**Kick-off: mobile pneumatic balance manipulator for sacks**

Cement, fertiliser and feed stores still stack sacks by hand, and their workers' backs pay for it. They want an air-powered balance arm with a sack gripper. One worker guides it by hand while air carries the weight, and it can be towed from bay to bay. We plan 300 a year.

**Load and reach**
- Rated load is 100 kg out to the full 3.3 m reach. Daily work is 25 and 50 kg sacks, paper or woven, up to 400 mm wide, about 800 a day.
- It serves every radius from 1.2 m to 3.3 m, all the way round, without having to be turned back.
- The sacks' undersides lie between 0.25 and 1.45 m above the floor.
- Guiding a load takes no more than 50 N at the gripper.

**Safety**
- It stays on its feet with 110 kg at full reach.
- If the air fails, the load neither falls nor is let go. The gripper must not open while a load hangs.

**Site**
- Dusty concrete floors that fall up to 1 in 100.
- Compressed air at 0.7 MPa from the customer's compressor. There is no electricity at the bays.
- At work it stands within 3 x 3 m.
- For moving, it passes a gate 3 m wide and 2.7 m high and weighs under 400 kg. On the move its arm stays put against a 150 N side push at the gripper.

**Cost:** aim for a works cost of 2,500 euros.

**Shop:** we are a general steel fabricator with press brake, lathes, mills, saws, laser, welding and paint. Foundries, forges, moulders, gear cutters and grinders are within a day's drive, and pneumatics and bearings come from stockists.

**Design reasoning**

**1. What 100 kg at 3.3 m does**

The load alone makes 981 N x 3.3 m = 3.2 kN m about the column. The machine's own arm and gripper bring that to about 4.8 kN m. This moment sizes the column, the slew bearing and the feet.

**2. Staying upright in a 3 m square**

- *Ballast on a plain 1.2 m frame.* The tipping line is at most 0.6 m out, so the load alone needs 100 x 2.7 / 0.6 = 450 kg. That breaks the 400 kg limit.
- *Folding outriggers (chosen).* Four 980 mm legs at the corners put the feet 2.70 m apart, with the tipping line 1.35 m out. Base and column, about 260 kg, hold down 351 kg m. Arm, boom and gripper take back about 51. That leaves 300 / 1.95 m = 154 kg before it tips.

Legs of 830 mm would still hold 124 kg there. But with the boom right down the cylinder can pull about 157 kg, and on the shorter legs the base would tip at an estimated 144, so a snagged load could lift the far feet. The longer legs put the tipping line 0.11 m further out under that machine's 340 kg: (144 x 1.84 + 340 x 0.11) / 1.73 = 175 kg. Such a snag straight over one leg puts 3.3 kN on its foot, and 3.3 kN x 0.94 m / 15 cm³ = 207 MPa in its S355 tube.

For moving, three legs fold along the frame. The fourth turns 60° and rests beside the tow bar, its foot 0.4 m to the side, clear of the worker's heels. Its hard rubber washer holds it there by friction; pushed on to about 84°, its jack would meet the bar.

Each leg has an M24 jack with about 50 mm of travel below the wheels' level. A 1 in 100 fall over the 3.8 m diagonal needs 38 mm.

**3. Covering the floor, then folding through a gate**

A straight 3.3 m rail with a trolley would cover the radii, but it doesn't fold, so on the move it would stick out 2.7 m past the base. I choose a 1.48 m arm, a vertical elbow that turns 150° each way, and a jib with a 1.37 m boom. Reach is 1480 + 450 + 1370 = 3300 mm. Folded, the gripper hangs 0.91 m from the column.

**4. Raising the load with one cylinder**

A cylinder between the jib's foot and the boom does the lifting. Its 500 mm stroke swings the boom from -33° to +32°, so the tip rises 1370 x (0.547 + 0.534) = 1.48 m.

| Boom | Moment | Lever | Force needed |
|---|---|---|---|
| level | 1750 N m | 453 mm | 3.9 kN |
| top | 1480 N m | 345 mm | 4.3 kN |

An 80 mm bore would need 4300 / 5027 = 0.86 MPa, more than the supply. A 100 mm bore needs 0.55 MPa. The load regulator is sealed at 0.58 MPa, which gives 4.56 kN. With the boom level that hoists about 123 kg, and with it right down 157, against a tipping load of 175 there, so I don't set it higher.

The gripper hangs from a ball rod end and stays plumb by itself. A parallelogram would do the same with a second 1.26 m tube and more pins.

**5. Slewing without a costly bearing**

Two tapered bearings in a short hub have pressure centres only about 86 mm apart. Alone they would see 4.8 / 0.086 = 56 kN each, with thrust on top, which leaves the thin lower one little margin. A slewing ring would carry the moment in one piece, but the cost aim decides against it. Instead, two nylon rollers run directly on the painted 220 mm column, 0.41 m below the hub's middle. They take 4.8 / 0.41 = 11.7 kN together, or 6.4 kN each at 23° either side. With the elbow bent 42° the load stands over one of them at 3.09 m, and that one takes about 11 kN alone. Eccentrics set them against the pipe.

The thrust returns through a 50 x 50 x 4 brace: 11.7 / cos 18.5° = 12.3 kN, or 17 MPa. The arm is 60 x 100 x 4 in S355. Where the brace joins, it would see 2.7 kN m / 31 cm³ = 87 MPa even if it worked alone.

**6. An elbow that moves by hand**

The elbow carries about 2.4 kN m. Two needle bearings 122 mm apart take 2.4 / 0.122 = 19.7 kN each on a hardened 35 mm pin. A bronze washer carries the weight and damps drift.

**7. Holding a dusty sack**

A suction cup at 30 kPa with twofold safety needs 1962 / 0.03 = 65,000 mm², about 290 mm across. It leaks on woven sacks and lets go when the air does. Two toothed jaws open to 458 mm at the tips and close to about 65 mm under the sack.

At 100 kg each jaw is forced open by 490 N x 0.108 m = 53 N m. The 63 mm cylinder pulls 1.96 kN over 120 mm, on average 126 N m per jaw, and more as the links near their toggle.

**8. When the air fails or a hand slips**

- A check valve on the lift cylinder shuts when the supply falls below 0.6 MPa. Another, with the jaw valve's non-return inlet, traps the grip.
- An interlock blocks the opening line above 0.14 MPa in the lift cylinder. The empty gripper needs at most 0.13 MPa, and 25 kg at least 0.17.

**9. Air that follows endless turning**

The supply rises inside the column to a rotary union, follows the arm in clips and loops round the elbow. Hoses limit the gripper's twist, so a pin stops it at 120° each way.

**10. Making 300 a year**

To keep patterns out of the cost, the structure is welded from stock.

- Frame, arm, jib and boom: square-sawn, mitred or bevelled tube, vented where closed.
- Most lugs and plates, and the links: laser cut. Hood and jaw blades: laser cut and folded.
- Hub, spindle, collars, pins and rollers: turned. The spindle's seats are ground.
- Slew and elbow bores and the jib's pin holes: machined after welding, because welding moves them. The arm's upright and brace are welded on after its boring, well away from the bores.
- Bought: cylinders, valves, union, bearings, seals, casters, feet and indexing plungers.
- Paint after welding, with the seats masked.

**11. Assembly and service**

1. Fit casters, outriggers and tow bar to the base, and level it.
2. Bolt down the column with four M16 and fit the air inlet.
3. Fit cups, lower cone, seal and rollers to the arm. Lower it on the spindle, then add the top cone, set the nut and fit the dust cap.
4. Push the column hose into the union, lower both, and draw the hose's end out of the 50 mm hand hole.
5. Pin the jib, then the boom, then the lift cylinder.
6. Build the gripper on the bench, hang it and lay the other hoses.
7. Set pressures, interlock and speeds.

A roller comes out with one M12 bolt. The slew bearing has a grease nipple.

**12. Check against the brief**

- *100 kg at 3.3 m:* not shown. At the top only 6% of force is left for friction, so this is to be tested. If friction takes more, the cylinder's foot must move to lengthen the lever there.
- *110 kg without tipping:* met by calculation, 154 kg.
- *Sack heights:* met. The teeth work from about 0.18 to 1.66 m. The bottom layer on a floor pallet lies too low for them.
- *Sack width:* met, 458 mm for 400. Whether the teeth get under paper sacks without tearing them is to be tested; if they tear, the tips must be rounder.
- *Radii and endless turning:* turning and the 1.2 m are met. The 3.3 m is missed at the ends of the sack heights: it holds with the boom level, but a sack at 0.25 m is reached only out to 3.12 m. Low sacks also can't lie where the legs and jacks stand, up to 0.34 m high. An arm 0.18 m longer would cost tipping margin and load the nylon rollers further, so I ask the buyer: will 3.12 m do there, with low sacks kept clear of the legs?
- *50 N by hand:* to be tested. With 3% rolling drag the slew needs about 13 N.
- *Air loss, no release under load:* provided for, to be tested.
- *Floor fall:* met, 38 mm of the jacks' 50.
- *Dust:* not shown. The elbow is sealed, but the slew bearing's dust cap leaves a 1 mm gap round the air union's stem, and the rollers' 6204 bearings are specified without seals. Both places must get seals.
- *0.7 MPa and no electricity:* met. The load needs 0.55 MPa at most, and every valve is worked by hand or air.
- *3 x 3 m:* met, 2.9 m over the jacks' tommy bars with the tow bar raised.
- *Gate:* met, about 2 m wide and 2.4 m high.
- *Mass:* met. The chosen sections come to some 348 kg, and the tipping figure rests on them.
- *150 N side push:* met. The elbow lock sees 150 x 1.82 / 0.12 = 2.3 kN, 29 MPa in its 10 mm pin.
- *800 sacks a day:* not shown. It is to be tested, above all on the rollers and on the welds at the legs' roots, where a 50 kg sack slewed over a leg at full reach swings the stress by about 100 MPa. A butt weld of fatigue class 56 bears 2 million x 0.56³ = 0.35 million such swings, 440 days at 800, so the legs first need a heavier section at the root.
- *Cost:* not costed. The parts and hours must be priced against the 2,500 euros before release. Rollers instead of a slewing ring, stock tube and laser-cut plate serve it.

Still open:
- At 100 kg the rollers are near nylon's limit with the arm straight, and 11 kN on one is too much. They and the column's paint wear, and the eccentrics must be kept set. Steel rollers on a steel wear band round the column must replace them.

Dangers I don't accept. Safety is missed on both: the model below has neither remedy, and must have them before release:
- If a 50 kg sack bursts, trapped air throws the gripper up an estimated 0.4 m. An oil damper beside the lift cylinder must lock above hoisting speed; its drag below that and the cylinder's own friction have to fit together in the 6% of force left at the top.
- On its casters it is stable only when folded and locked. Nothing but the worker lifts the gripper over the base while folding. A trapped-key lock must keep the legs pinned out until both arm plungers are in, and the plungers in until the legs are out again. How its keys serve four lock pins and two plungers is to be worked out; that the raised feet catch a tilt is to be tested.

design.py (build123d, millimetres) builds the pieces and their assembly, and ends with product, the parts list, where each made piece names the folder of its shop programs. Its other words: bodies: what moves as one, the first standing still; joins: how the copies of a body hold; joints: a tree, each at 0 in the pose drawn; flexible: thin and springy; stops: copies that meet at the end of a range; loops: pins that close a linkage; couples: gears, screws, belts and cables; cables: drawn only; order: each copy with the way it comes from, and how far; show: about six seconds of the product at work; planet: wheels on a carrier; carries: the load of its use; yearly: how many are made in a year; spec: the ratings, loads, sizes and flows of such a product; turn: leaves its place by turning; drives: what moves each axis; tools: tool points with their payload. Part 1 of 4:

FILE: design.py
"""Mobile pneumatic balance manipulator with a sack gripper: rated 100 kg out to its full 3.3 m."""
from math import acos, asin, atan2, cos, degrees, hypot, pi, radians, sin, sqrt, tan
from types import SimpleNamespace

from build123d import *


# ---------------------------------------------------------------- pose
slew_angle = 164  # the arm, from the tow bar's side
elbow_angle = 46
caster_headings = (250, 290, 300, 245)
tommy_headings = (-20, 290, 285, 280)

# ---------------------------------------------------------------- stock: width, height, wall, corner radius
frame_tube = (50, 70, 5, 7)
cross_tube = (50, 70, 4, 6)
leg_tube = (50, 60, 5, 7)
arm_tube = (60, 100, 4, 6)
upright_tube = (60, 60, 4, 6)
brace_tube = (50, 50, 4, 6)
post_tube = (50, 50, 5, 7)
bar_tube = (45, 45, 3, 5)
boom_tube = (40, 50, 3, 5)
lug_t = 8
vent_d = 4  # in closed tubes
weld_gap = 0.6  # of a hole or notch over the stock that is welded into it
lead = 0.5  # lead-in chamfer
edge_break = 0.3  # on the cut edges of large pieces that a hand meets
press = 0.04  # interference of bearings and bushes
squeeze = 0.3  # of seals and ribs, a side
G14, G18 = (13.157, 1.337), (9.728, 0.907)  # G1/4 and G1/8 pipe threads: diameter, pitch

# ---------------------------------------------------------------- base
frame_size = 1200
frame_top = 260
frame_mid = frame_top - frame_tube[1] / 2
frame_bottom = frame_top - frame_tube[1]
rail_at = (frame_size - frame_tube[0]) / 2
inner_rail_at = 160
inner_rail_length = frame_size - 2 * frame_tube[0]
cross_at = 205
cross_length = rail_at - inner_rail_at - frame_tube[0]
middle_at = 315
middle_length = 2 * inner_rail_at - frame_tube[0]
seat_bar = (60, 20)  # tapped seats under the flange
seat_lug_length = 42
flange_bolt_at = (85, cross_at)
seat_lug_hole = cross_at - inner_rail_at - frame_tube[0] / 2

corner_t = 10
leg_pivot_at = 655
corner_nose_r = 28
corner_root = 135  # the top plate reaches this far in from the pivot
caster_root = 175
corner_edge = leg_pivot_at - frame_size / 2
leg_bolt, leg_bolt_shank = (20, 120), (21, 89.5)  # DIN 609 fitted bolt: its plain shank spans both plates
lock_at = 48
lock_d, lock_hole = 12, 12.5

caster_at = 540
caster_height = frame_bottom - corner_t
caster_plate = (110, 5)
caster_bolt_d, caster_bolt_pitch = 8, 80
caster_trail = 45
wheel_d, wheel_w = 150, 46
wheel_axle_d = 12

leg_length = 980
leg_tail, heel_reach, heel_h = 66, 45, 65  # the solid heel, behind and ahead of the pivot
heel_hole = leg_bolt_shank[0] + 0.25
friction_washer = (40, 21.2, 6)  # as sold; the fork squeezes it by a sixth
jack_nut_length = 46
jack_d, jack_pitch = 24, 3
jack_shank = (25, 55)  # diameter, length
jack_head = (20, 30)
jack_stub = (16, 18)  # threaded, in the foot's socket
jack_length = 280  # above the stub
foot = SimpleNamespace(d=100, rim=6, neck=38, boss=21, ball=26, centre=15, flats=24, socket=25, height=55)  # ball-jointed
tommy_d, tommy_length, tommy_hole = 8, 128, 8.5
tommy_below = 13
tommy_shift = 35
knob_d, knob_thread = 25, 12

tow_pin_at = 675
tow_ear_r, tow_ear_gap = 30, 60
tow_sleeve, tow_bolt = (25, 12.5, 58), (12, 100)
tow_d, tow_wall, tow_length = 32, 2.5, 1200
tow_flat = 25
tow_handle_at, tow_handle_hole = 1170, 25.25
tow_handle_d, tow_handle_wall, tow_handle_length = 25, 2, 300
plug_t = 3
tow_reach = tow_sleeve[0] / 2 + tow_length + plug_t
tow_droop = degrees(asin(frame_mid / hypot(tow_reach, tow_d / 2)) - atan2(tow_d / 2, tow_reach))  # its end lies on the floor

# ---------------------------------------------------------------- column
flange_d, flange_t, flange_bore = 500, 15, 180
flange_hole = 17.5
column_d, column_wall = 220, 8
column_top = 1995
cap_d, cap_t = 216, 20
cap_spigot = (column_d - 2 * column_wall - 1, 4)  # centres it in the pipe
column_foot = frame_top + flange_t
column_length = column_top - cap_t + cap_spigot[1] - column_foot
gusset = (120, 280)
gusset_nose = 10
inlet_z = 1100  # air inlet behind the column
inlet_screws = (90, 115)
grommet_z, grommet_hole = 900, 50  # a hand hole, through which the hose is drawn out

# slew bearing, heights above the column's top; all inside the hub
taper = SimpleNamespace(bore=60, outside=85, width=17, cup=14, rib=73, race=(81, 75))  # 32912
top_taper = SimpleNamespace(bore=50, outside=taper.outside, width=26, cup=20, rib=68, race=(78, 67))  # 33110
cage_out = 1.5  # past the cup's back face
cone_play, shoulder_r = 0.02, 1  # g6 seats
cup_ring = (taper.outside - 0.2, 78.5, 5)  # keeps the circlip's lugs off the cage
spindle_collar = (90, 12)
seal_land_d, seal_w = 70, 8
lower_bearing_z, upper_bearing_z = 17, 111
spindle_top, spindle_bore = 126, 18.5
spindle_thread = 17
keyway_w, keyway_root, keyway_length = 7, 20.5, 19
tab_washer_t, slotted_nut_t = 1.25, 11
tab_washer_d, tab_root_d, tab_dish = 74, 61, 25  # MB10: over its tabs, at their roots, and their slope
union_thread_d, union_thread = 20, 12
hub_d, hub_flat = 110, 48
circlip = SimpleNamespace(groove=88.5, groove_w=3.15, t=3, width=7.2, lug=8.6)  # DIN 472, 85
hub_bottom, hub_top = 5, 117
hub_length = hub_top - hub_bottom
cup_backs = (lower_bearing_z + taper.width, upper_bearing_z - top_taper.width)
hub_seats = (cup_backs[0] + cup_ring[2] - hub_bottom, hub_top - cup_backs[1] + cup_ring[2])  # depth of each circlip
dust_cap_h, dust_cap_wall, dust_cap_bore, dust_cap_spigot = 18, 6, tab_washer_d + 4, 3
dust_cap_screw_r = 48
union_d, union_h, union_stem_d, union_collar_d = 50, 22, 26, 30
union_float, union_fork = 2, 9  # the body hangs on its stem, clear of the dust cap, and its fork rides on a screw's head
union_z = hub_top + dust_cap_h + union_float
union_outlet, union_tab, union_tab_r = -68, -150, 32
union_cord, union_seal_z = 2, (3.5, 18.5)

# ---------------------------------------------------------------- arm
arm_length = 1480
arm_z = 2055
arm_top, arm_bottom = arm_z + arm_tube[1] / 2, arm_z - arm_tube[1] / 2
elbow_back, elbow_front = 40, 30
elbow_height = arm_tube[1] + brace_tube[1]
arm_tube_length = arm_length - elbow_back - hub_flat
upright_at, upright_length = 205, 400
pad_from = 1270
pad_z = arm_bottom - brace_tube[1] / 2
pad_length = arm_length - elbow_back - pad_from
brace_slope = 18.5
brace_length = (pad_from - upright_at - upright_tube[1] / 2) / cos(radians(brace_slope))
roller_d, roller_h, roller_bore = 70, 56, 42
roller_z, roller_spread = 1647, 23
roller_at = (column_d + roller_d) / 2
eccentric = SimpleNamespace(throw=2, collar_d=28, collar=12, flats=24, flats_h=10)
roller_bolt = (12, 110)
roller_bolt_x, roller_bolt_y, _ = Vector(roller_at, eccentric.throw).rotate(Axis.Z, roller_spread)
roller_bearing = (47, 20, 14)  # 6204
roller_race_d = 29.2
nylon_press = 0.1  # the rod is conditioned before it is turned, so that it has already swollen
roller_spacer = (28, 20.2, roller_h - 2 * roller_bearing[2])
roller_shim = (28, 20.1, 2)
roller_top, roller_bottom = roller_h / 2 + eccentric.collar, -roller_h / 2 - roller_shim[2]  # the plates' inner faces
roller_plate_r, roller_plate_grip = 19, 25
needle, needle_seal_w = (42, 35, 20), 4  # HN3520, full complement, behind G 35 x 42 x 4 seals, packed with grease
needle_seat = needle[0] - 0.02  # N6
elbow_spacer = (41.8, 37, elbow_height - 2 * (needle[2] + needle_seal_w))
thrust_washer = (54, 35.3, 3)
elbow_swing = 150  # each way from straight
stop_reach, stop_t, stop_dog = 70, 10, (95, 30)  # in the gap under the jib's upper bar
# Two indexing plungers on the arm's far side lock slew and elbow for towing
plunger = SimpleNamespace(thread=16, pitch=1.5, nose=24, flats=19, head=8, pin=10, stroke=10, knob=(31, 24))
plunger_gap, plunger_hole = 2.5, 10.5
plunger_lug = (36, 10)  # width, thickness
plunger_y = 60  # off the arm's middle
slew_lock_x, park_angle = 68, 180  # the arm parks opposite the tow bar
elbow_lock_r = plunger_y / sin(radians(elbow_swing))  # the jib parks on its far stop
arm_clips = (300, 750, 1200)  # on the far side

# ---------------------------------------------------------------- jib
upper_bar_z, lower_bar_z = 2140, 1900
bar_half = bar_tube[1] / 2
eye_reach, eye_hole = 45, needle[1] + 0.25
post_at = 380
post_face = post_at - post_tube[0] / 2
post_bottom, post_top = lower_bar_z - bar_half, 2397
post_cap = (46, 4)
diagonal_slope, diagonal_foot = 32, 25  # its centre line meets the upper bar this far from the elbow
diagonal_length = (post_face - diagonal_foot) / cos(radians(diagonal_slope))
collar_d, elbow_float = 50, 1.5
upper_collar = (collar_d, thrust_washer[1], upper_bar_z - bar_half - arm_top - thrust_washer[2])
lower_collar = (collar_d, thrust_washer[1], arm_top - elbow_height - lower_bar_z - bar_half - elbow_float)
elbow_pin_d, elbow_pin_length = needle[1], 280
keeper_t, keeper_r, keeper_screw_at = 10, 20, 33
cross_pin, cross_pin_hole = (8, bar_tube[0]), 9  # through the upper eye and the elbow pin
pivot_x, pivot_z = 450, 2375
anchor_x = 495
lug_r, lug_from = 22.5, 362
post_clips = (2060, 2230)
bar_clip = 230

# ---------------------------------------------------------------- boom
boom_length = 1370
boom_eye_reach = 45
boom_bush = SimpleNamespace(bore=25.1, outside=32, length=18, flange_d=42, flange_t=4.4)  # greased on assembly
fork_back, fork_front, fork_slot, fork_root = 70, 25, 30, 50
boom_tube_length = boom_length - fork_back - boom_eye_reach
rod_lug_at, rod_lug_drop = 990, 60
rod_lug_w, rod_lug_t = 40, 18
lug_pad, lug_pad_taper = (150, boom_tube[0], 6), (35, 10)  # leads the lug's force into the tube's side walls
rod_bush_size = (23, 20, 15)  # PAP 2015
boom_clips = (250, 750, 1200)

# pins: diameter, length under the head, thread
boom_pin = SimpleNamespace(d=25, grip=post_tube[0] + 2 * lug_t, thread=16)
anchor_pin = SimpleNamespace(d=20, grip=post_tube[0] + 2 * lug_t, thread=16)
rod_pin = SimpleNamespace(d=20, grip=40, thread=16)
tip_pin = SimpleNamespace(d=16, grip=boom_tube[0], thread=12)
pin_play, pin_short, pin_head_t, pin_head_over, pin_flats_over = 0.06, 0.2, 6, 8, 4
pin_thread_length = {16: 25, 12: 19}
lug_play = 0.25

# air cylinders: tie-rod type, sizes along the axis from the cap's back face
lift = SimpleNamespace(bore=100, wall=3, square=110, cover=32, body=600, stroke=500, rod=25, thread=20, thread_length=40, shoulder=34,
                       nose_d=45, nose=30, tie=10, tie_pitch=84, port=20.955, port_pitch=1.814, piston=28, cushion=16)  # G1/2 ports
grip = SimpleNamespace(bore=63, wall=2.5, square=75, cover=27, body=472, stroke=120, rod=20, thread=16, thread_length=32, shoulder=40,
                       nose_d=40, nose=20, tie=8, tie_pitch=56, port=16.662, port_pitch=1.337, piston=35, cushion=12)  # G3/8 ports
stop_tube = SimpleNamespace(d=36, bore=30, length=255, pilot=6, vent=6)  # round the rod: of the 375 mm stroke it leaves 120
spigot, tie_depth, wiper_w = 4, 10, 6
ear_reach, ear_w, ear_r = 36, 32, 20
check_valve = SimpleNamespace(reach=34, lift=24, pilot=50, sense=15)  # its push-in mouths: off its axis, and above the port
clevis_length, clevis_slot, clevis_gap = 80, 40, 20.2  # ISO 8140, M20 x 1.5
anchor_spacer = (30, 20.3, (post_tube[0] - ear_w) / 2 - 0.6)
lift_closed = ear_reach + lift.body + lift.shoulder + 10 + clevis_length


def boom_rise(pins):
    """The boom's angle above level when the lift cylinder measures so much between its pins."""
    a, b = hypot(anchor_x - pivot_x, pivot_z - lower_bar_z), hypot(rod_lug_at, rod_lug_drop)
    return degrees(acos((a * a + b * b - pins * pins) / (2 * a * b)) + atan2(lower_bar_z - pivot_z, anchor_x - pivot_x) + atan2(rod_lug_drop, rod_lug_at))


def lift_rise(pins):
    """The lift cylinder's own angle above level."""
    turn = radians(boom_rise(pins))
    return degrees(atan2(pivot_z + rod_lug_at * sin(turn) - rod_lug_drop * cos(turn) - lower_bar_z,
                         pivot_x + rod_lug_at * cos(turn) + rod_lug_drop * sin(turn) - anchor_x))


# ---------------------------------------------------------------- hanger
rod_end = SimpleNamespace(ball=28.6, ball_w=21, head=38, head_w=15, shank=22, reach=64, thread=28)  # PHS 16
tip_spacer = (21, 16.2, (fork_slot - rod_end.ball_w) / 2)
hanger_d, hanger_length, hanger_thread = 16, 595, 40
hanger_from = 38  # its top, below the pin
hanger_head = (28, 12)
thrust_bearing, thrust_ring_t = (35, 20, 10), 3  # 51104
hanger_collar = SimpleNamespace(bore=16.25, outside=thrust_bearing[1] + 0.01 - press, length=6, flange_d=32, flange_t=3)  # k5; centres it on the rod
swivel_h, swivel_flange, swivel_roof, swivel_top_d, swivel_foot_d = 32, 7, 5, 40, 64
swivel_hole, swivel_seat, swivel_relief = 16.5, thrust_bearing[0] + 0.1, thrust_bearing[0] + 1.5
twist_swing = 120  # each way: what the hoses allow
twist_pin, twist_pin_reach = (8, 35), 22  # in the hanger's head
twist_pocket = SimpleNamespace(r=26, depth=13, corner=3.2)  # its ends stop that pin
swivel_drop = hanger_from + hanger_length - hanger_head[1] - hanger_collar.flange_t - thrust_bearing[2] - swivel_roof
hood_drop = swivel_drop + swivel_h + grip.body

# ---------------------------------------------------------------- gripper, heights from the hood's top
hood_t, hood_bend_r = 3, 4
hood_half, hood_lean, hood_skirt = 117, 18, 136  # the skirts come down to the jaw tubes and guard the linkage
hood_slit = (23, 11)  # for the levers' hubs, too narrow for a finger
hood_depth, hood_height = 292, 162
hood_hole = grip.nose_d + 0.5
hinge_x, hinge_z = 140, -140
jaw_shaft_d, jaw_shaft_hole = 20, 20.25
jaw_shaft_length = hood_depth + 2 * hood_t
jaw_tube_d, jaw_tube_wall, jaw_tube_length = 30, 4, 287
jaw_bush = SimpleNamespace(bore=20.05, outside=23, length=15, flange_d=30, flange_t=1.5)  # PAF 20165
blade_t, blade_bend_r, blade_w = 3, 4, 280
blade_slope, blade_bend = 45, 55
blade_upper, blade_lower = 148, 92  # from the hinge to the bend, from the bend to the tips
teeth, tooth_depth, tooth_tip = 5, 35, 16
lever_length, lever_lean = 120, 80  # linkage inside the hood: it shuts the teeth under the sack
lever_y, lever_hub_r, lever_end_r, rib_depth, rib_tail = 27, 24, 13, 24, 50
lever_play = 0.35
blade_notch = (2 * lever_hub_r + weld_gap, lug_t + weld_gap)
link_length, link_t, link_r = 64, 6, 13
crosshead = (86, 70, 30)
crosshead_pin_x = 30
link_pin_d, link_pin_head, link_play = 12, (16, 3), 0.7
link_y = lever_y + lug_t + link_play
link_pin_grip = 2 * (link_y + link_t) + link_play
clip_groove, link_pin_end = (9, 1.15), 4
handle_d, handle_wall, handle_r = 20, 2, 50
handle_from, handle_x, handle_low, handle_high = 85, 235, -25, 185
handle_y = hood_depth / 2 + hood_t + handle_d / 2
valve_plate_from, valve_plate_low = -20, 26
valve_y, valve_zs, valve_hole = -80, (117, 52), 20.5
valve_x = handle_x - handle_d / 2 - hood_t
valve_body, port_stub, port_depth = (55, 40, 44), (14, 14), 10
valve_neck = (20, 1.5, 16)  # thread, pitch, length
elbow_rise = 13
port_elbow = SimpleNamespace(flats=19, rise=15, reach=24, pilot=30)
interlock_body, interlock_at, interlock_screws = (40, 22, 66), (-128, 112), (-18, 18)  # behind the jaw valve
interlock_ports = ((4, -26), (8, -10), (8, 10), (4, 26))  # tube and height: lift pressure, inlet, outlet, outlet for the pilot
regulator_body, regulator_at = (80, 50, 75), (-15, -75, 85)
bracket_w, bracket_h, bracket_screws = 60, 115, (60, 100)
tie_z, tie_hose = 280, (46, 22)
hose_clip, hose_pitch, clip_screw_d = (16, 40, 14), 24, 3


def lever_tip(lean):
    return hinge_x - lever_length * sin(radians(lean)), hinge_z + lever_length * cos(radians(lean))


link_rise = degrees(acos((lever_tip(lever_lean)[0] - crosshead_pin_x) / link_length))
crosshead_z = lever_tip(lever_lean)[1] - link_length * sin(radians(link_rise))
shut_dx, shut_dz = hinge_x - crosshead_pin_x, crosshead_z + grip.stroke - hinge_z
shut_span = hypot(shut_dx, shut_dz)
shut_lean = degrees(atan2(shut_dx, shut_dz) - acos((lever_length**2 + shut_span**2 - link_length**2) / (2 * lever_length * shut_span)))
shut_link_rise = degrees(acos((lever_tip(shut_lean)[0] - crosshead_pin_x) / link_length))

# ---------------------------------------------------------------- standard sizes by thread
pitch = {3: 0.5, 5: 0.8, 6: 1, 8: 1.25, 10: 1.5, 12: 1.75, 16: 2, 20: 2.5, 24: 3}
hexagon = {6: (10, 4), 8: (13, 5.3), 12: (18, 7.5), 16: (24, 10), 20: (30, 12.5)}  # across flats, head
nut_height = {12: (10.8, 14.4), 16: (14.8, 19.6), 20: (18, 24)}  # hexagon, over the insert
washers = {8: (16, 8.4, 1.6), 12: (24, 13, 2.5), 16: (30, 17, 3), 20: (37, 21, 3)}
wide_washer = (30, 8.4, 2)

UP = (Align.CENTER, Align.CENTER, Align.MIN)
DOWN = (Align.CENTER, Align.CENTER, Align.MAX)
AHEAD = (Align.MIN, Align.CENTER, Align.CENTER)


# ================================================================ sketches and shapes that several pieces share
def tube_section(size):
    w, h, wall, r = size
    with BuildSketch(Plane.YZ) as section:
        RectangleRounded(w, h, r)
        RectangleRounded(w - 2 * wall, h - 2 * wall, r - wall, mode=Mode.SUBTRACT)
    return section.sketch


def pipe_section(d, wall, plane=Plane.XY):
    with BuildSketch(plane) as section:
        Circle(d / 2)
        Circle(d / 2 - wall, mode=Mode.SUBTRACT)
    return section.sketch


def half_section(*points):
    """An outline of (radius, height) points, to be revolved about Z."""
    with BuildSketch(Plane.XZ) as section:
        with BuildLine():
            Polyline(*points, close=True)
        make_face()
    return section.sketch


def on(point, normal):
    """A place on a face, for a hole or boss."""
    return Location(Plane(origin=point, z_dir=normal))


def saw_cut(x, mitre=0, bevel=0):
    return Plane(origin=(x, 0, 0), z_dir=(1, -tan(radians(mitre)), -tan(radians(bevel))))


def tapped(d, depth):
    """A blind tapped hole below z = 0, with its core hole three pitches deeper."""
    core, floor = (d - pitch[d]) / 2, depth + 3 * pitch[d]
    with BuildPart() as hole:
        revolve(half_section((0, 0), (d / 2, 0), (d / 2, -depth), (core, -depth), (core, -floor), (0, -floor - 0.6 * core)), Axis.Z)
    return hole.part


def plain_tube(size, length):
    """A square-cut tube along X, vented underneath."""
    with BuildPart() as tube:
        extrude(tube_section(size), amount=length)
        with Locations(on((length / 2, 0, -size[1] / 2), (0, 0, -1))):
            Hole(vent_d / 2, size[2] + 1)
    return tube.part


def ring(size, edge=lead):
    outside, bore, length = size
    with BuildPart() as piece:
        extrude(pipe_section(outside, (outside - bore) / 2), amount=length)
        if edge:
            chamfer(piece.edges().filter_by(GeomType.CIRCLE), edge)
    return piece.part


def flanged_bush(size):
    """Its flange stands on z = 0, its sleeve points down."""
    with BuildPart() as bush:
        Cylinder(size.flange_d / 2, size.flange_t, align=UP)
        Cylinder((size.outside + press) / 2, size.length, align=DOWN)
        Hole(size.bore / 2)
        ends = bush.edges().filter_by(GeomType.CIRCLE).group_by(Axis.Z)
        chamfer(ends[0] + ends[-1], lead)
    return bush.part


def hex_prism(flats, height):
    corner, edge = flats / sqrt(3), 0.062 * flats
    with BuildPart() as prism:
        with BuildSketch():
            RegularPolygon(corner, 6)
        extrude(amount=height)
        revolve(half_section((0, 0), (flats / 2, 0), (corner + 0.1, edge), (corner + 0.1, height - edge), (flats / 2, height), (0, height)), Axis.Z, mode=Mode.INTERSECT)
    return prism.part


def screw(kind, d, length):
    """A hexagon, cap, button or countersunk screw; the shank points down from z = 0."""
    with BuildPart() as piece:
        Cylinder(d / 2, length, align=DOWN)
        chamfer(piece.edges().sort_by(Axis.Z)[0], min(0.12 * d, 0.6))
        if kind == "hexagon":
            add(hex_prism(*hexagon[d]))
            return piece.part
        if kind == "cap":
            head, top = {5: 8.5, 8: 13, 16: 24}[d] / 2, d
            revolve(half_section((0, 0), (head, 0), (head, 0.9 * d), (head - 0.1 * d, top), (0, top)), Axis.Z)
        elif kind == "button":
            head, top = {3: 5.7, 8: 14}[d] / 2, 0.55 * d
            revolve(half_section((0, 0), (head, 0), (head, 0.15 * top), (0.8 * head, 0.65 * top), (0.45 * head, top), (0, top)), Axis.Z)
        else:
            head, top = 1.12 * d, 0
            revolve(half_section((0, 0), (head, 0), (d / 2, d / 2 - head), (0, d / 2 - head)), Axis.Z)
        with BuildSketch(Plane.XY.offset(top)):
            RegularPolygon((0.4 if kind == "cap" else 0.3) * d, 6, major_radius=False)
        extrude(amount=-(0.55 if kind == "cap" else 0.35) * d, mode=Mode.SUBTRACT)
    return piece.part


def locknut(d):
    flats, (body, top) = hexagon[d][0], nut_height[d]
    with BuildPart() as nut:
        add(hex_prism(flats, body))
        with Locations((0, 0, body)):
            Cone(0.47 * flats, 0.4 * flats, top - body, align=UP)
        Hole(d / 2)
    return nut.part


def thin_nut(d):
    with BuildPart() as nut:
        add(hex_prism(hexagon[d][0], d / 2))
        Hole(d / 2)
    return nut.part


def pivot_pin(size):
    """A shouldered pin with spanner flats; its head stands on z = 0."""
    head, r, tail = (size.d + pin_head_over) / 2, (size.d - pin_play) / 2, size.thread / 2
    shoulder = pin_short - size.grip
    tip, start = shoulder - pin_thread_length[size.thread], 0.7 * pitch[size.thread]
    with BuildPart() as pin:
        revolve(half_section((0, pin_head_t), (head - lead, pin_head_t), (head, pin_head_t - lead), (head, 0), (r, 0), (r, shoulder + lead),
                             (r - lead, shoulder), (tail, shoulder), (tail, tip + start), (tail - start, tip), (0, tip)), Axis.Z)
        with GridLocations(size.d + pin_flats_over + head, 0, 2, 1):
            Box(head, 2 * head, pin_head_t, align=UP, mode=Mode.SUBTRACT)
    return pin.part


def lug(length, r, hole, t=lug_t):
    """A flat ear with a round end about its hole at the origin; its root lies toward -X."""
    with BuildPart() as ear:
        with BuildSketch():
            Circle(r)
            Rectangle(length, 2 * r, align=(Align.MAX, Align.CENTER))
            Circle(hole / 2, mode=Mode.SUBTRACT)
        extrude(amount=t)
    return ear.part


def corner_outline(root, *inner):
    """An outrigger's plate about its pivot, with the holes for bolt and lock pin."""
    with BuildSketch() as plate:
        with BuildLine():
            Polyline(*inner, (-corner_edge, -root), (corner_nose_r, -corner_nose_r), (corner_nose_r, corner_nose_r), (-corner_nose_r, corner_nose_r), (-root, -corner_edge), close=True)
        make_face()
        corners = plate.vertices().sort_by(lambda v: v.X + v.Y)
        fillet(corners[:-1], 10)
        fillet(plate.vertices().sort_by(lambda v: v.X + v.Y)[-1], corner_nose_r)
        Circle(leg_bolt_shank[0] / 2, mode=Mode.SUBTRACT)
        with PolarLocations(lock_at, 1, 225):
            Circle(lock_hole / 2, mode=Mode.SUBTRACT)
    return plate.sketch


def tube_plug(d, wall):
    """A hollow plug with three thin ribs; its head stands on z = 0."""
    stem = d / 2 - wall - 1.5
    with BuildPart() as plug:
        Cylinder(d / 2, plug_t, align=UP)
        chamfer(plug.edges().sort_by(Axis.Z)[-1], 1)
        Cylinder(stem, 12, align=DOWN)
        with Locations(*[(0, 0, -z) for z in (4, 7.5, 11)]):
            Cylinder(d / 2 - wall + squeeze, 1)
        with Locations((0, 0, plug_t / 2)):
            Cylinder(stem - 1.2, 12 + plug_t, align=DOWN, mode=Mode.SUBTRACT)
    return plug.part


# ================================================================ base
def make_frame_rail():
    with BuildPart() as rail:
        extrude(tube_section(frame_tube), amount=frame_size / 2 + 1, both=True)
        split(bisect_by=saw_cut(-rail_at, mitre=-45), keep=Keep.TOP)
        split(bisect_by=saw_cut(rail_at, mitre=45), keep=Keep.BOTTOM)
        with Locations(on((0, 0, -frame_tube[1] / 2), (0, 0, -1))):
            Hole(vent_d / 2, frame_tube[2] + 1)
    return rail.part


def make_inner_rail():
    return plain_tube(frame_tube, inner_rail_length)


def make_cross_member():
    return plain_tube(cross_tube, cross_length)


def make_middle_member():
    return plain_tube(cross_tube, middle_length)


def make_seat_bar():
    with BuildPart() as bar:
        Box(middle_length, *seat_bar)
        with Locations((flange_bolt_at[0], 0)):
            Hole(16 / 2)
    return bar.part


def make_seat_lug():
    with BuildPart() as seat:
        Box(seat_lug_length, *seat_bar, align=AHEAD)
        with Locations((seat_lug_hole, 0)):
            Hole(16 / 2)
    return seat.part


def make_corner_plate():
    inside = corner_edge + frame_tube[0] - 5
    with BuildPart() as plate:
        extrude(corner_outline(corner_root, (-corner_root, -inside), (-inside, -corner_root)), amount=corner_t)
    return plate.part


def make_caster_seat():
    with BuildPart() as plate:
        extrude(corner_outline(caster_root, (-caster_root, -caster_root)), amount=corner_t)
        with Locations((caster_at - leg_pivot_at, caster_at - leg_pivot_at)), GridLocations(caster_bolt_pitch, caster_bolt_pitch, 2, 2):
            Hole(caster_bolt_d / 2)
    return plate.part


def make_tow_ear():
    return lug(tow_pin_at - frame_size / 2, tow_ear_r, tow_sleeve[1])


def make_caster_plate():
    """Top plate, upper race, kingpin, lower race and nut; the plate's top is z = 0."""
    size, t = caster_plate
    with BuildPart() as plate:
        with BuildSketch():
            RectangleRounded(size, size, 10)
            with GridLocations(caster_bolt_pitch, caster_bolt_pitch, 2, 2):
                Circle((caster_bolt_d + 1) / 2, mode=Mode.SUBTRACT)
        extrude(amount=-t)
        revolve(half_section((0, -t), (38, -t), (38, -13), (10, -13), (10, -19.2), (24, -19.2), (24, -24), (14, -24), (14, -31), (0, -31)), Axis.Z)
    return plate.part


def make_caster_fork():
    axle_z, inside, leg = wheel_d / 2 - caster_height, wheel_w / 2 + 3, 5
    with BuildPart() as fork:
        with BuildSketch(Plane.XZ):
            with BuildLine():
                Polyline((-28, -19), (28, -19), (caster_trail + 14, axle_z + 10), (caster_trail + 14, axle_z - 14), (caster_trail - 14, axle_z - 14), (-28, -45), close=True)
            make_face()
        extrude(amount=inside + leg, both=True)
        Box(4 * caster_trail, 2 * inside, 2 * caster_height, mode=Mode.SUBTRACT)
        revolve(half_section((10.1, -13.1), (40, -13.1), (43, -19), (10.1, -19)), Axis.Z)
        with Locations(on((caster_trail, 0, axle_z), (0, 1, 0))):
            Cylinder(wheel_axle_d / 2, 2 * (inside + leg))
        with Locations(*[on((caster_trail, side * (inside + leg), axle_z), (0, side, 0)) for side in (1, -1)]):
            add(hex_prism(*hexagon[wheel_axle_d]))
    return fork.part


def make_caster_wheel():
    r, half, bore = wheel_d / 2, wheel_w / 2, wheel_axle_d / 2 + 0.1
    side = [(bore, half + 2.7), (20, half + 2.7), (24, half - 8), (r - 20, half - 8), (r - 16, half), (r - 4, half), (r, half - 5)]
    with BuildPart() as wheel:
        revolve(half_section(*side, *[(x, -z) for x, z in reversed(side)]), Axis.Z)
    return wheel.part


def make_outrigger_tube():
    return plain_tube(leg_tube, leg_length - heel_reach - jack_nut_length / 2)


def make_outrigger_heel():
    """The leg's solid root, with the holes for bolt and lock pin; it stands on z = 0."""
    with BuildPart() as heel:
        with BuildSketch(Plane.YZ.offset(-leg_tail)):
            RectangleRounded(leg_tube[0], heel_h, 3, align=(Align.CENTER, Align.MIN))
        extrude(amount=leg_tail + heel_reach)
        with Locations((0, 0, heel_h)):
            CounterSinkHole(heel_hole / 2, heel_hole / 2 + lead, counter_sink_angle=90)
        with Locations((-lock_at, 0)):
            Hole(lock_hole / 2)
    return heel.part


def make_outrigger_bolt():
    with BuildPart() as bolt:
        add(screw("hexagon", *leg_bolt))
        Cylinder(leg_bolt_shank[0] / 2, leg_bolt_shank[1], align=DOWN)
    return bolt.part


def make_friction_washer():
    return ring(friction_washer, 0)


def make_jack_nut():
    with BuildPart() as nut:
        with BuildSketch(Plane.YZ):
            RectangleRounded(leg_tube[0], leg_tube[1], 3)
        extrude(amount=jack_nut_length / 2, both=True)
        Hole(jack_d / 2)
    return nut.part


def make_jack_screw():
    """Its shoulder is z = 0."""
    shank, r, head, neck = jack_shank[0] / 2, jack_d / 2, jack_head[0] / 2, jack_length - jack_head[1]
    stub, tip, start = jack_stub[0] / 2, -jack_stub[1], 0.7 * pitch[jack_stub[0]]
    with BuildPart() as jack:
        revolve(half_section((0, tip), (stub - start, tip), (stub, tip + start), (stub, 0), (shank - lead, 0), (shank, lead), (shank, jack_shank[1]), (r, jack_shank[1] + lead),
                             (r, neck - (r - head)), (head, neck), (head, jack_length - 1), (head - 1, jack_length), (0, jack_length)), Axis.Z)
        with Locations(on((0, 0, jack_length - tommy_below), (1, 0, 0))):
            Hole(tommy_hole / 2)
    return jack.part


def make_jack_pad():
    """The foot's disc, which stays still on the floor."""
    with BuildPart() as pad:
        revolve(half_section((0, 0), (foot.d / 2, 0), (foot.d / 2, foot.rim), (foot.neck / 2 + 3, foot.centre - 3), (foot.neck / 2, foot.boss), (0, foot.boss)), Axis.Z)
        with Locations((0, 0, foot.centre)):
            Sphere(foot.ball / 2 + 0.05, mode=Mode.SUBTRACT)
    return pad.part


def make_jack_ball():
    """The foot's ball, with a tapped socket for the screw."""
    with BuildPart() as ball:
        with Locations((0, 0, foot.centre)):
            Sphere(foot.ball / 2)
            Cylinder(0.3 * foot.ball, foot.socket, align=UP)
        with Locations((0, 0, foot.height - foot.socket)):
            add(hex_prism(foot.flats, foot.socket))
        with Locations((0, 0, foot.height)):
            CounterBoreHole(jack_stub[0] / 2, jack_stub[0] / 2 + 0.25, 3.5, jack_stub[1] + 3)
    return ball.part


def make_tommy_bar():
    with BuildPart() as bar:
        Cylinder(tommy_d / 2, tommy_length)
        chamfer(bar.edges().filter_by(GeomType.CIRCLE), lead)
    return bar.part


def make_ball_knob():
    """Its seat is z = 0."""
    with BuildPart() as knob:
        with Locations((0, 0, 0.4 * knob_d)):
            Sphere(knob_d / 2)
        split(bisect_by=Plane.XY)
        Cylinder(tommy_d / 2, knob_thread, align=UP, mode=Mode.SUBTRACT)
    return knob.part


def make_lock_pin():
    with BuildPart() as pin:
        Cylinder(lock_d / 2, frame_tube[1] + 2 * corner_t + 8, align=DOWN)
        chamfer(pin.edges().sort_by(Axis.Z)[0], 1.5)
        Cylinder(9, 9, align=UP)
        with Locations(on((0, 0, 21), (0, 1, 0))):
            Torus(14, 3)
    return pin.part


def make_tow_tube():
    """Its root is pressed flat."""
    flat_w, taper_length = pi * (tow_d - tow_wall) / 2 + tow_wall, 1.2 * tow_d
    with BuildPart() as tube:
        with BuildSketch(Plane.YZ):
            SlotOverall(flat_w, 2 * tow_wall)
        extrude(amount=tow_flat)
        for wall, mode in ((0, Mode.ADD), (tow_wall - 0.05, Mode.SUBTRACT)):
            with BuildSketch(Plane.YZ.offset(tow_flat)):
                SlotOverall(flat_w - 2 * wall, 2 * (tow_wall - wall))
            with BuildSketch(Plane.YZ.offset(tow_flat + taper_length)):
                SlotOverall(tow_d - 2 * wall, tow_d - 2 * wall - 0.04)
            loft(ruled=True, mode=mode)
        extrude(pipe_section(tow_d + 0.02, tow_wall + 0.01, Plane.YZ.offset(tow_flat + taper_length)), amount=tow_length - tow_flat - taper_length)
        with Locations(on((tow_handle_at, 0, 0), (0, 1, 0))):
            Hole(tow_handle_hole / 2)
    return tube.part


def make_tow_sleeve():
    return ring(tow_sleeve)


def make_tow_plug():
    return tube_plug(tow_d, tow_wall)


def make_handle_plug():
    return tube_plug(tow_handle_d, tow_handle_wall)


def make_tow_handle():
    with BuildPart() as handle:
        extrude(pipe_section(tow_handle_d, tow_handle_wall), amount=tow_handle_length / 2, both=True)
        with Locations(on((tow_handle_d / 2, 0, 0), (1, 0, 0))):
            Hole(vent_d / 2, tow_handle_wall + 1)
    return handle.part


# ================================================================ column
def flange_outline():
    with BuildSketch() as outline:
        Circle(flange_d / 2)
        Circle(flange_bore / 2, mode=Mode.SUBTRACT)
        with PolarLocations(hypot(*flange_bolt_at), 4, degrees(atan2(flange_bolt_at[1], flange_bolt_at[0]))):
            Circle(flange_hole / 2, mode=Mode.SUBTRACT)
    return outline.sketch


def make_foot_flange():
    with BuildPart() as flange:
        extrude(flange_outline(), amount=flange_t)
        chamfer(flange.edges().filter_by(GeomType.CIRCLE).sort_by(SortBy.RADIUS)[-4:], edge_break)  # rim and bore
    return flange.part


def make_column_pipe():
    with BuildPart() as pipe:
        extrude(pipe_section(column_d, column_wall), amount=column_length)
        with Locations(*[on((0, column_d / 2, inlet_z + z - column_foot), (0, 1, 0)) for z in inlet_screws]):
            Hole(6 / 2, column_wall + 2)
        with Locations(on((0, column_d / 2, grommet_z - column_foot), (0, 1, 0))):
            Hole(grommet_hole / 2, 2 * column_wall)
    return pipe.part


def make_gusset():
    (w, h), nose = gusset, gusset_nose
    with BuildPart() as plate:
        with BuildSketch():
            Polygon((nose, 0), (w, 0), (w, nose), (nose / 2, h), (0, h), (0, nose), align=None)
        extrude(amount=lug_t)
    return plate.part


def make_column_cap():
    """Turned, so that spigot and bore run true; the slew lock drops into the small hole."""
    r, pilot, bore = cap_d / 2, cap_spigot[0] / 2, seal_land_d / 2 + 0.05
    with BuildPart() as cap:
        revolve(half_section((bore + 1, 0), (pilot - 1, 0), (pilot, 1), (pilot, cap_spigot[1]), (r, cap_spigot[1]), (r, cap_t - 1), (r - 1, cap_t),
                             (bore + 1, cap_t), (bore, cap_t - 1), (bore, 1)), Axis.Z)
        with Locations(Rot(Z=park_angle) * Pos(slew_lock_x, -plunger_y)):
            Hole(plunger_hole / 2)
    return cap.part


def make_spindle():
    """The column's top is z = 0. Both cones slide on, as in a wheel hub; thread M50 x 1.5 for a KM10 nut."""
    collar, land, bore = spindle_collar[0] / 2, seal_land_d / 2, spindle_bore / 2
    seat, top_seat = (taper.bore - cone_play) / 2, (top_taper.bore - cone_play) / 2
    bottom, mouth = -cap_t - spindle_collar[1], spindle_top - union_thread - 2
    with BuildPart() as spindle:
        revolve(half_section((bore + 1, bottom), (collar - lead, bottom), (collar, bottom + lead), (collar, -cap_t), (land, -cap_t), (land, lower_bearing_z - 2),
                             (land - 1, lower_bearing_z), (seat, lower_bearing_z), (seat, cup_backs[0] + 2), (top_seat, cup_backs[1] - 5), (top_seat, spindle_top - 1), (top_seat - 1, spindle_top),
                             (union_thread_d / 2, spindle_top), (union_thread_d / 2, mouth), (bore, mouth), (bore, bottom + 1)), Axis.Z)
        fillet(spindle.edges().filter_by(GeomType.CIRCLE).filter_by_position(Axis.Z, lower_bearing_z - lead, lower_bearing_z + lead).sort_by(SortBy.RADIUS)[0], shoulder_r)
        with BuildSketch(Plane.XY.offset(spindle_top)):
            with Locations((keyway_root + keyway_w, 0)):
                SlotOverall(2 * keyway_w, keyway_w)
        extrude(amount=-keyway_length, mode=Mode.SUBTRACT)
    return spindle.part


def bearing_cone(size):
    """Inner ring, rollers and cage; the back face is z = 0."""
    bore, rise, (large, small), cage = size.bore / 2, size.width - size.cup, [d / 2 for d in size.race], size.width + cage_out
    with BuildPart() as cone:
        revolve(half_section((bore + shoulder_r, 0), (size.rib / 2, 0), (size.rib / 2, rise - 1), (large, rise), (small, size.width), (small - 0.5, cage), (small - 2, cage),
                             (small - 2, size.width), (bore, size.width), (bore, shoulder_r)), Axis.Z)
    return cone.part


def bearing_cup(size):
    outside, rise, (large, small) = size.outside / 2, size.width - size.cup, [d / 2 + 0.05 for d in size.race]
    with BuildPart() as cup:
        revolve(half_section((large, rise), (outside, rise), (outside, size.width - 1), (outside - 1, size.width), (small, size.width)), Axis.Z)
    return cup.part


def make_cup_ring():
    return ring(cup_ring)


def make_circlip():
    with BuildPart() as clip:
        with BuildSketch():
            Circle(circlip.groove / 2)
            with Locations((1.5, 0)):
                Circle(circlip.groove / 2 - circlip.width + 1.5, mode=Mode.SUBTRACT)
            with PolarLocations((circlip.groove - circlip.lug) / 2 - 0.1, 2, -21, 42, endpoint=True):  # lugs for the pliers
                Circle(circlip.lug / 2)
                Circle(3 / 2, mode=Mode.SUBTRACT)
            Rectangle(circlip.groove, 20, align=(Align.MIN, Align.CENTER), mode=Mode.SUBTRACT)
        extrude(amount=circlip.t)
    return clip.part


def make_tab_washer():
    root, tip = tab_root_d / 2, tab_washer_d / 2
    rise = (tip - root) * tan(radians(tab_dish))
    with BuildPart() as washer:
        with BuildSketch():
            Circle(root)
            with PolarLocations((root + tip) / 2, 13):
                Rectangle(10, 5.5)
            Circle(top_taper.bore / 2 + 0.1, mode=Mode.SUBTRACT)
            with Locations((top_taper.bore / 2, 0)):
                Rectangle(5, keyway_w - 1)
        extrude(amount=tab_washer_t + rise)
        revolve(half_section((0, 0), (root, 0), (tip, rise), (tip, rise + tab_washer_t), (root, tab_washer_t), (0, tab_washer_t)), Axis.Z, mode=Mode.INTERSECT)
        with Locations((32.2, 0, tab_washer_t)):  # the tab that is bent up into the nut
            Box(tab_washer_t, 5.5, 5, align=UP)
    return washer.part


def make_slotted_nut():
    with BuildPart() as nut:
        revolve(half_section((top_taper.bore / 2, 0), (30.5, 0), (35, 2.5), (35, slotted_nut_t), (top_taper.bore / 2, slotted_nut_t)), Axis.Z)
        with PolarLocations(35, 4):
            Box(7, 6, slotted_nut_t, align=UP, mode=Mode.SUBTRACT)
    return nut.part


def make_slew_seal():
    outside, lip = taper.outside / 2 + squeeze / 2, seal_land_d / 2 - squeeze
    with BuildPart() as seal:
        revolve(half_section((lip + 1, 0), (outside, 0), (outside, seal_w), (outside - 2, seal_w), (outside - 2, 2), (lip + 3, 2), (lip + 3, 7), (lip + 1, 7), (lip, 5.5)), Axis.Z)
    return seal.part


def make_union_stem():
    """Its shoulder is z = 0; the hose from the column plugs in below."""
    top = union_z + union_h - spindle_top + 0.1
    with BuildPart() as stem:
        Cylinder(union_collar_d / 2, union_z - spindle_top - 0.1, align=UP)
        Cylinder(union_stem_d / 2, top, align=UP)
        Cylinder(union_thread_d / 2, union_thread, align=DOWN)
        Cylinder(8, 2 * union_thread, align=DOWN)
        with Locations((0, 0, top)):
            add(hex_prism(41, 8))
        with Locations((0, 0, -2 * union_thread)):
            Cylinder(10 / 2, top + union_thread + 6, align=UP, mode=Mode.SUBTRACT)
        with Locations(on((0, 0, top - union_h / 2), (1, 0, 0))):
            Hole(8 / 2)
    return stem.part


def make_union_body():
    with BuildPart() as body:
        Cylinder(union_d / 2, union_h, align=UP)
        with Locations(Rot(Z=union_outlet) * on((0, 0, union_h / 2), (1, 0, 0))):
            Cylinder(8.5, union_d / 2 + 18, align=UP)
            Cylinder(10 / 2, union_d, align=UP, mode=Mode.SUBTRACT)
        with BuildSketch():  # torque fork
            with PolarLocations(union_tab_r - 3, 1, union_tab):
                RectangleRounded(18, 2 * union_fork, 2)
            with PolarLocations(union_tab_r + union_fork - 1, 1, union_tab):
                SlotCenterToCenter(2 * union_fork, union_fork, mode=Mode.SUBTRACT)
        extrude(amount=3)
        Hole(union_stem_d / 2 + 0.05)
        with Locations((0, 0, union_h / 2)):
            Cylinder(union_stem_d / 2 + 6, 9, mode=Mode.SUBTRACT)
        with Locations(*[(0, 0, z) for z in union_seal_z]):
            Cylinder(union_stem_d / 2 + union_cord - squeeze, 1.35 * union_cord, mode=Mode.SUBTRACT)
    return body.part


def make_union_seal():
    with BuildPart() as seal:
        Torus((union_stem_d + union_cord - squeeze) / 2, union_cord / 2)
    return seal.part


def make_filter_regulator():
    """On its bracket, whose back is y = 0."""
    with BuildPart() as unit:
        with Locations((0, 0, -20)):
            Box(20, 3, inlet_screws[1] + 32, align=(Align.CENTER, Align.MIN, Align.MIN))
        with Locations(*[on((0, 3, z), (0, 1, 0)) for z in inlet_screws]):
            Hole(6.6 / 2, 4)
        Box(20, 25, 30, align=(Align.CENTER, Align.MIN, Align.CENTER))
        with Locations((0, 45, 0)):
            Box(50, 50, 44)
            Cylinder(16, 72, align=UP)  # knob
            Cylinder(20, 105, align=DOWN)  # bowl
            Cylinder(5, 120, align=DOWN)  # drain
        with Locations(on((0, 70, 0), (0, 1, 0))):  # gauge
            Cylinder(20, 20, align=UP)
        with Locations(on((25, 45, 0), (1, 0, 0))):  # outlet elbow
            Cylinder(9, 29, align=UP)
        with Locations((45, 45, 0)):
            Cylinder(8.5, 30, align=DOWN)
        with Locations(on((-25, 45, 0), (-1, 0, 0))):  # G1/4 inlet
            CounterBoreHole(8 / 2, G14[0] / 2, 12, 74)
        with Locations(on((45, 45, -30), (0, 0, -1))):
            Hole(8 / 2, 30)
    return unit.part


def make_shut_off_valve():
    with BuildPart() as valve:
        Cylinder(G14[0] / 2, 10, align=DOWN)
        add(hex_prism(24, 45))
        revolve(half_section((0, 45), (6, 45), (6, 58), (4.5, 60), (4.5, 63), (6, 65), (5, 75), (0, 75)), Axis.Z)  # coupler plug
        with Locations(on((0, 0, 22), (0, 1, 0))):
            Cylinder(7, 22, align=UP)
        with Locations((0, 22, 36)):  # lever
            Box(14, 4, 48)
        Hole(7 / 2)
    return valve.part


def make_grommet():
    """A blanking grommet, pierced for the hose; its rim lies on the pipe, whose crown is z = 0."""
    with BuildPart() as grommet:
        with Locations((0, 0, 2.5)):
            Cylinder(grommet_hole / 2 + 4, column_wall, align=DOWN)
        with Locations(on((0, 0, -column_d / 2), (0, 1, 0))):
            Cylinder(column_d / 2, 2 * grommet_hole, mode=Mode.SUBTRACT)
        Cylinder(grommet_hole / 2 + squeeze, column_wall + 5, align=DOWN)
        Cylinder(grommet_hole / 2 - 3, column_wall + 5, align=DOWN, mode=Mode.SUBTRACT)
        Hole(12 / 2)
    return grommet.part


# ================================================================ arm
def make_slew_hub():
    """Bored through after welding, 85 P7; the cups stop on two rings, and these on circlips."""
    r, seat = hub_d / 2, (taper.outside - press) / 2
    with BuildPart() as hub:
        revolve(half_section((seat + 1, 0), (r - 1, 0), (r, 1), (r, hub_length - lead), (r - lead, hub_length), (seat + 1, hub_length), (seat, hub_length - 1), (seat, 1)), Axis.Z)
        with Locations((0, 0, hub_seats[0] + circlip.t), on((0, 0, hub_length - hub_seats[1] - circlip.t), (0, 0, -1))):
            Cylinder(circlip.groove / 2, circlip.groove_w, align=DOWN, mode=Mode.SUBTRACT)
        split(bisect_by=Plane.YZ.offset(hub_flat), keep=Keep.BOTTOM)
        with Locations((0, 0, hub_length)), PolarLocations(dust_cap_screw_r, 3, 60):
            add(tapped(5, 15), mode=Mode.SUBTRACT)
        with Locations(on((0, -r, hub_length / 2), (0, -1, 0))):
            Hole(6 / 2, r - seat + 1)
    return hub.part


def make_dust_cap():
    r, pilot, bore, hole = hub_d / 2, taper.outside / 2 - 0.05, dust_cap_bore / 2, union_collar_d / 2 + 1
    roof = dust_cap_h - dust_cap_wall
    with BuildPart() as cap:
        revolve(half_section((bore, -dust_cap_spigot), (pilot - lead, -dust_cap_spigot), (pilot, lead - dust_cap_spigot), (pilot, 0), (r, 0), (r, dust_cap_h - lead),
                             (r - lead, dust_cap_h), (hole, dust_cap_h), (hole, roof), (bore, roof)), Axis.Z)
        with Locations((0, 0, dust_cap_h)):
            with PolarLocations(dust_cap_screw_r, 3, 60):
                CounterSinkHole(5.5 / 2, 11.2 / 2, counter_sink_angle=90)
            with PolarLocations(union_tab_r, 1, union_tab):
                Hole(5 / 2)
    return cap.part


def make_grease_nipple():
    with BuildPart() as nipple:
        Cylinder(6 / 2, 5.5, align=DOWN)
        add(hex_prism(7, 3))
        revolve(half_section((0, 3), (2.2, 3), (2.2, 6), (3.25, 7.5), (2, 10), (0, 10)), Axis.Z)
    return nipple.part


def make_arm_tube():
    with BuildPart() as tube:
        add(plain_tube(arm_tube, arm_tube_length))
        with Locations(*[on((x - hub_flat, -arm_tube[0] / 2, 0), (0, -1, 0)) for x in arm_clips]):
            Hole(clip_screw_d / 2, arm_tube[2] + 1)
    return tube.part


def make_upright():
    with BuildPart() as tube:
        extrude(tube_section(upright_tube), amount=upright_length)
    return tube.part


def make_brace():
    with BuildPart() as tube:
        extrude(tube_section(brace_tube), amount=brace_length + brace_tube[1])
        extrude(tube_section(brace_tube), amount=-brace_tube[1])
        split(bisect_by=saw_cut(0, bevel=brace_slope), keep=Keep.TOP)
        split(bisect_by=saw_cut(brace_length, bevel=brace_slope / 2), keep=Keep.BOTTOM)
        with Locations(on((brace_length / 2, 0, -brace_tube[1] / 2), (0, 0, -1))):
            Hole(vent_d / 2, brace_tube[2] + 1)
    return tube.part


def make_elbow_pad():
    with BuildPart() as tube:
        extrude(tube_section(brace_tube), amount=pad_length, both=True)
        split(bisect_by=saw_cut(0, bevel=-brace_slope / 2), keep=Keep.TOP)
    return tube.part


def make_elbow_housing():
    """Its top is z = 0. Bored through after welding; a needle bearing is pressed into each end, against a spacer, and a seal after it."""
    seat = needle_seat / 2
    with BuildPart() as housing:
        with BuildSketch():
            with Locations(((elbow_front - elbow_back) / 2, 0)):
                RectangleRounded(elbow_front + elbow_back, arm_tube[0], 3)
        extrude(amount=-elbow_height)
        with Locations((0, 0, 0), on((0, 0, -elbow_height), (0, 0, -1))):
            CounterSinkHole(seat, seat + 2 * lead, elbow_height / 2, 90)
    return housing.part


def make_elbow_spacer():
    return ring(elbow_spacer)


def make_needle_bearing():
    outside, bore, width = needle
    return ring((outside, bore + 0.04, width))


def make_elbow_seal():
    return ring((needle[0] + squeeze, needle[1] - 2 * squeeze, needle_seal_w), 0)


def make_roller_plate():
    face, half, r = upright_at - upright_tube[1] / 2, (upright_tube[0] + weld_gap) / 2, roller_plate_r
    x, y = roller_bolt_x, roller_bolt_y
    side = [(x - r, y + r), (x + r, y + r), (face + roller_plate_grip, half + 12), (face + roller_plate_grip, half), (face, half)]
    with BuildPart() as plate:
        with BuildSketch() as outline:
            with BuildLine():
                Polyline(*[(x, -y) for x, y in side], *reversed(side), close=True)
            make_face()
            fillet(outline.vertices().group_by(Axis.X)[0], r)
            with Locations((x, y), (x, -y)):
                Circle((roller_bolt[0] + lug_play) / 2, mode=Mode.SUBTRACT)
        extrude(amount=lug_t)
    return plate.part


def make_roller():
    r, seat, bore, half = roller_d / 2, (roller_bearing[0] - nylon_press) / 2, roller_bore / 2, roller_h / 2
    end = [(bore, half - roller_bearing[2]), (seat, half - roller_bearing[2]), (seat, half - lead), (seat + lead, half), (r - 1.5, half), (r, half - 1.5)]
    with BuildPart() as roller:
        revolve(half_section(*end, *[(x, -z) for x, z in reversed(end)]), Axis.Z)
    return roller.part


def make_roller_inner_ring():
    return ring((roller_race_d - 0.1, *roller_bearing[1:]), 0)


def make_roller_outer_ring():
    return ring((roller_bearing[0], roller_race_d, roller_bearing[2]), 0.3)


def make_roller_spacer():
    return ring(roller_spacer)


def make_roller_eccentric():
    """Z is the roller's axis, and the collar stands on z = 0. Turned on its bolt, it sets the roller against the column."""
    collar, seat, tip = eccentric.collar_d / 2, roller_bearing[1] / 2, pin_short - roller_h - roller_shim[2]
    with BuildPart() as sleeve:
        revolve(half_section((0, eccentric.collar), (collar - lead, eccentric.collar), (collar, eccentric.collar - lead), (collar, 0), (seat, 0),
                             (seat, tip + lead), (seat - lead, tip), (0, tip)), Axis.Z)
        with Locations((0, 0, eccentric.collar)), GridLocations(0, eccentric.flats + collar, 1, 2):
            Box(2 * collar, collar, eccentric.flats_h, align=DOWN, mode=Mode.SUBTRACT)
        with Locations((eccentric.throw, 0)):
            Hole((roller_bolt[0] + lug_play) / 2)
    return sleeve.part


def make_thrust_washer():
    return ring(thrust_washer)

def make_stop_block():
    """A wedge behind the elbow's axis, which is the origin; the jib's dog lands flat on either flank."""
    slope = radians(180 - elbow_swing)
    side = [(-x, (x - stop_dog[1] / 2 / sin(slope)) * tan(slope)) for x in (elbow_back, stop_reach)]
    with BuildPart() as block:
        with BuildSketch():
            Polygon(*side, *[(x, -y) for x, y in reversed(side)], align=None)
        extrude(amount=stop_t)
    return block.part


def make_stop_dog():
    """The elbow lock rises into its hole."""
    with BuildPart() as dog:
        with BuildSketch():
            RectangleRounded(*stop_dog, 2)
            with Locations((elbow_lock_r - eye_reach - stop_dog[0] / 2, 0)):
                Circle(plunger_hole / 2, mode=Mode.SUBTRACT)
        extrude(amount=lug_t)
    return dog.part


def make_plunger_lug():
    return lug(plunger_y - arm_tube[0] / 2, plunger_lug[0] / 2, plunger.thread, plunger_lug[1])


def make_plunger_body():
    """Its hexagon stands on z = 0; the nose points down."""
    with BuildPart() as body:
        Cylinder(plunger.thread / 2, plunger.nose, align=DOWN)
        chamfer(body.edges().sort_by(Axis.Z)[0], 1)
        add(hex_prism(plunger.flats, plunger.head))
        Hole(plunger.pin / 2 + 0.03)
    return body.part


def make_plunger_pin():
    """Pin and knob, drawn back into the rest position."""
    r, (knob, h), seat = plunger.pin / 2, plunger.knob, plunger.head + plunger.stroke
    with BuildPart() as pin:
        revolve(half_section((0, -plunger.nose), (r - 1, -plunger.nose), (r, 1 - plunger.nose), (r, seat), (0.3 * knob, seat), (0.3 * knob, seat + h / 2), (knob / 2, seat + h - 7),
                             (knob / 2, seat + h - 3), (knob / 2 - 4, seat + h), (0, seat + h)), Axis.Z)
    return pin.part


def make_hose_clip():
    with BuildPart() as clip:
        Box(*hose_clip, align=UP)
        fillet(clip.edges().filter_by(Axis.X).group_by(Axis.Z)[-1], 5)
        with Locations(*[on((0, y, hose_clip[2] / 2), (1, 0, 0)) for y in (-hose_pitch / 2, hose_pitch / 2)]):
            Hole(10.4 / 2)
        Hole((clip_screw_d + 0.4) / 2)
    return clip.part


# ================================================================ jib
def make_jib_post():
    """X runs up the post."""
    with BuildPart() as tube:
        extrude(tube_section(post_tube), amount=post_top - post_bottom)
        with Locations(*[on((z - post_bottom, -post_tube[0] / 2, 0), (0, -1, 0)) for z in post_clips]):
            Hole(clip_screw_d / 2, post_tube[2] + 1)
        with Locations(on((2 * bar_tube[1], -post_tube[0] / 2, 0), (0, -1, 0))):
            Hole(vent_d / 2, post_tube[2] + 1)
    return tube.part


def make_post_cap():
    with BuildPart() as cap:
        with BuildSketch():
            RectangleRounded(post_cap[0], post_cap[0], 3)
        extrude(amount=post_cap[1])
    return cap.part


def make_upper_bar():
    return plain_tube(bar_tube, post_face - eye_reach)


def make_lower_bar():
    with BuildPart() as tube:
        add(plain_tube(bar_tube, post_face - eye_reach))
        with Locations(on((bar_clip - eye_reach, -bar_half, 0), (0, -1, 0))):
            Hole(clip_screw_d / 2, bar_tube[2] + 1)
    return tube.part


def make_jib_diagonal():
    with BuildPart() as tube:
        extrude(tube_section(bar_tube), amount=diagonal_length + bar_tube[1])
        extrude(tube_section(bar_tube), amount=-bar_tube[1])
        split(bisect_by=saw_cut(0, bevel=diagonal_slope - 90), keep=Keep.TOP)
        split(bisect_by=saw_cut(diagonal_length, bevel=diagonal_slope), keep=Keep.BOTTOM)
        with Locations(on((diagonal_length / 2, 0, -bar_half), (0, 0, -1))):
            Hole(vent_d / 2, bar_tube[2] + 1)
    return tube.part


def eye_block():
    with BuildPart() as eye:
        with BuildSketch(Plane.YZ.offset(-bar_half)):
            RectangleRounded(bar_tube[0], bar_tube[1], 3)
        extrude(amount=bar_half + eye_reach)
        with Locations(on((0, 0, -bar_half), (0, 0, -1))):
            CounterSinkHole(eye_hole / 2, eye_hole / 2 + lead, counter_sink_angle=90)
    return eye.part


def make_jib_eye():
    """The lower eye, tapped for the keeper."""
    with BuildPart() as eye:
        add(eye_block())
        with Locations(on((keeper_screw_at, 0, -bar_half), (0, 0, -1))):
            add(tapped(8, 15), mode=Mode.SUBTRACT)
    return eye.part
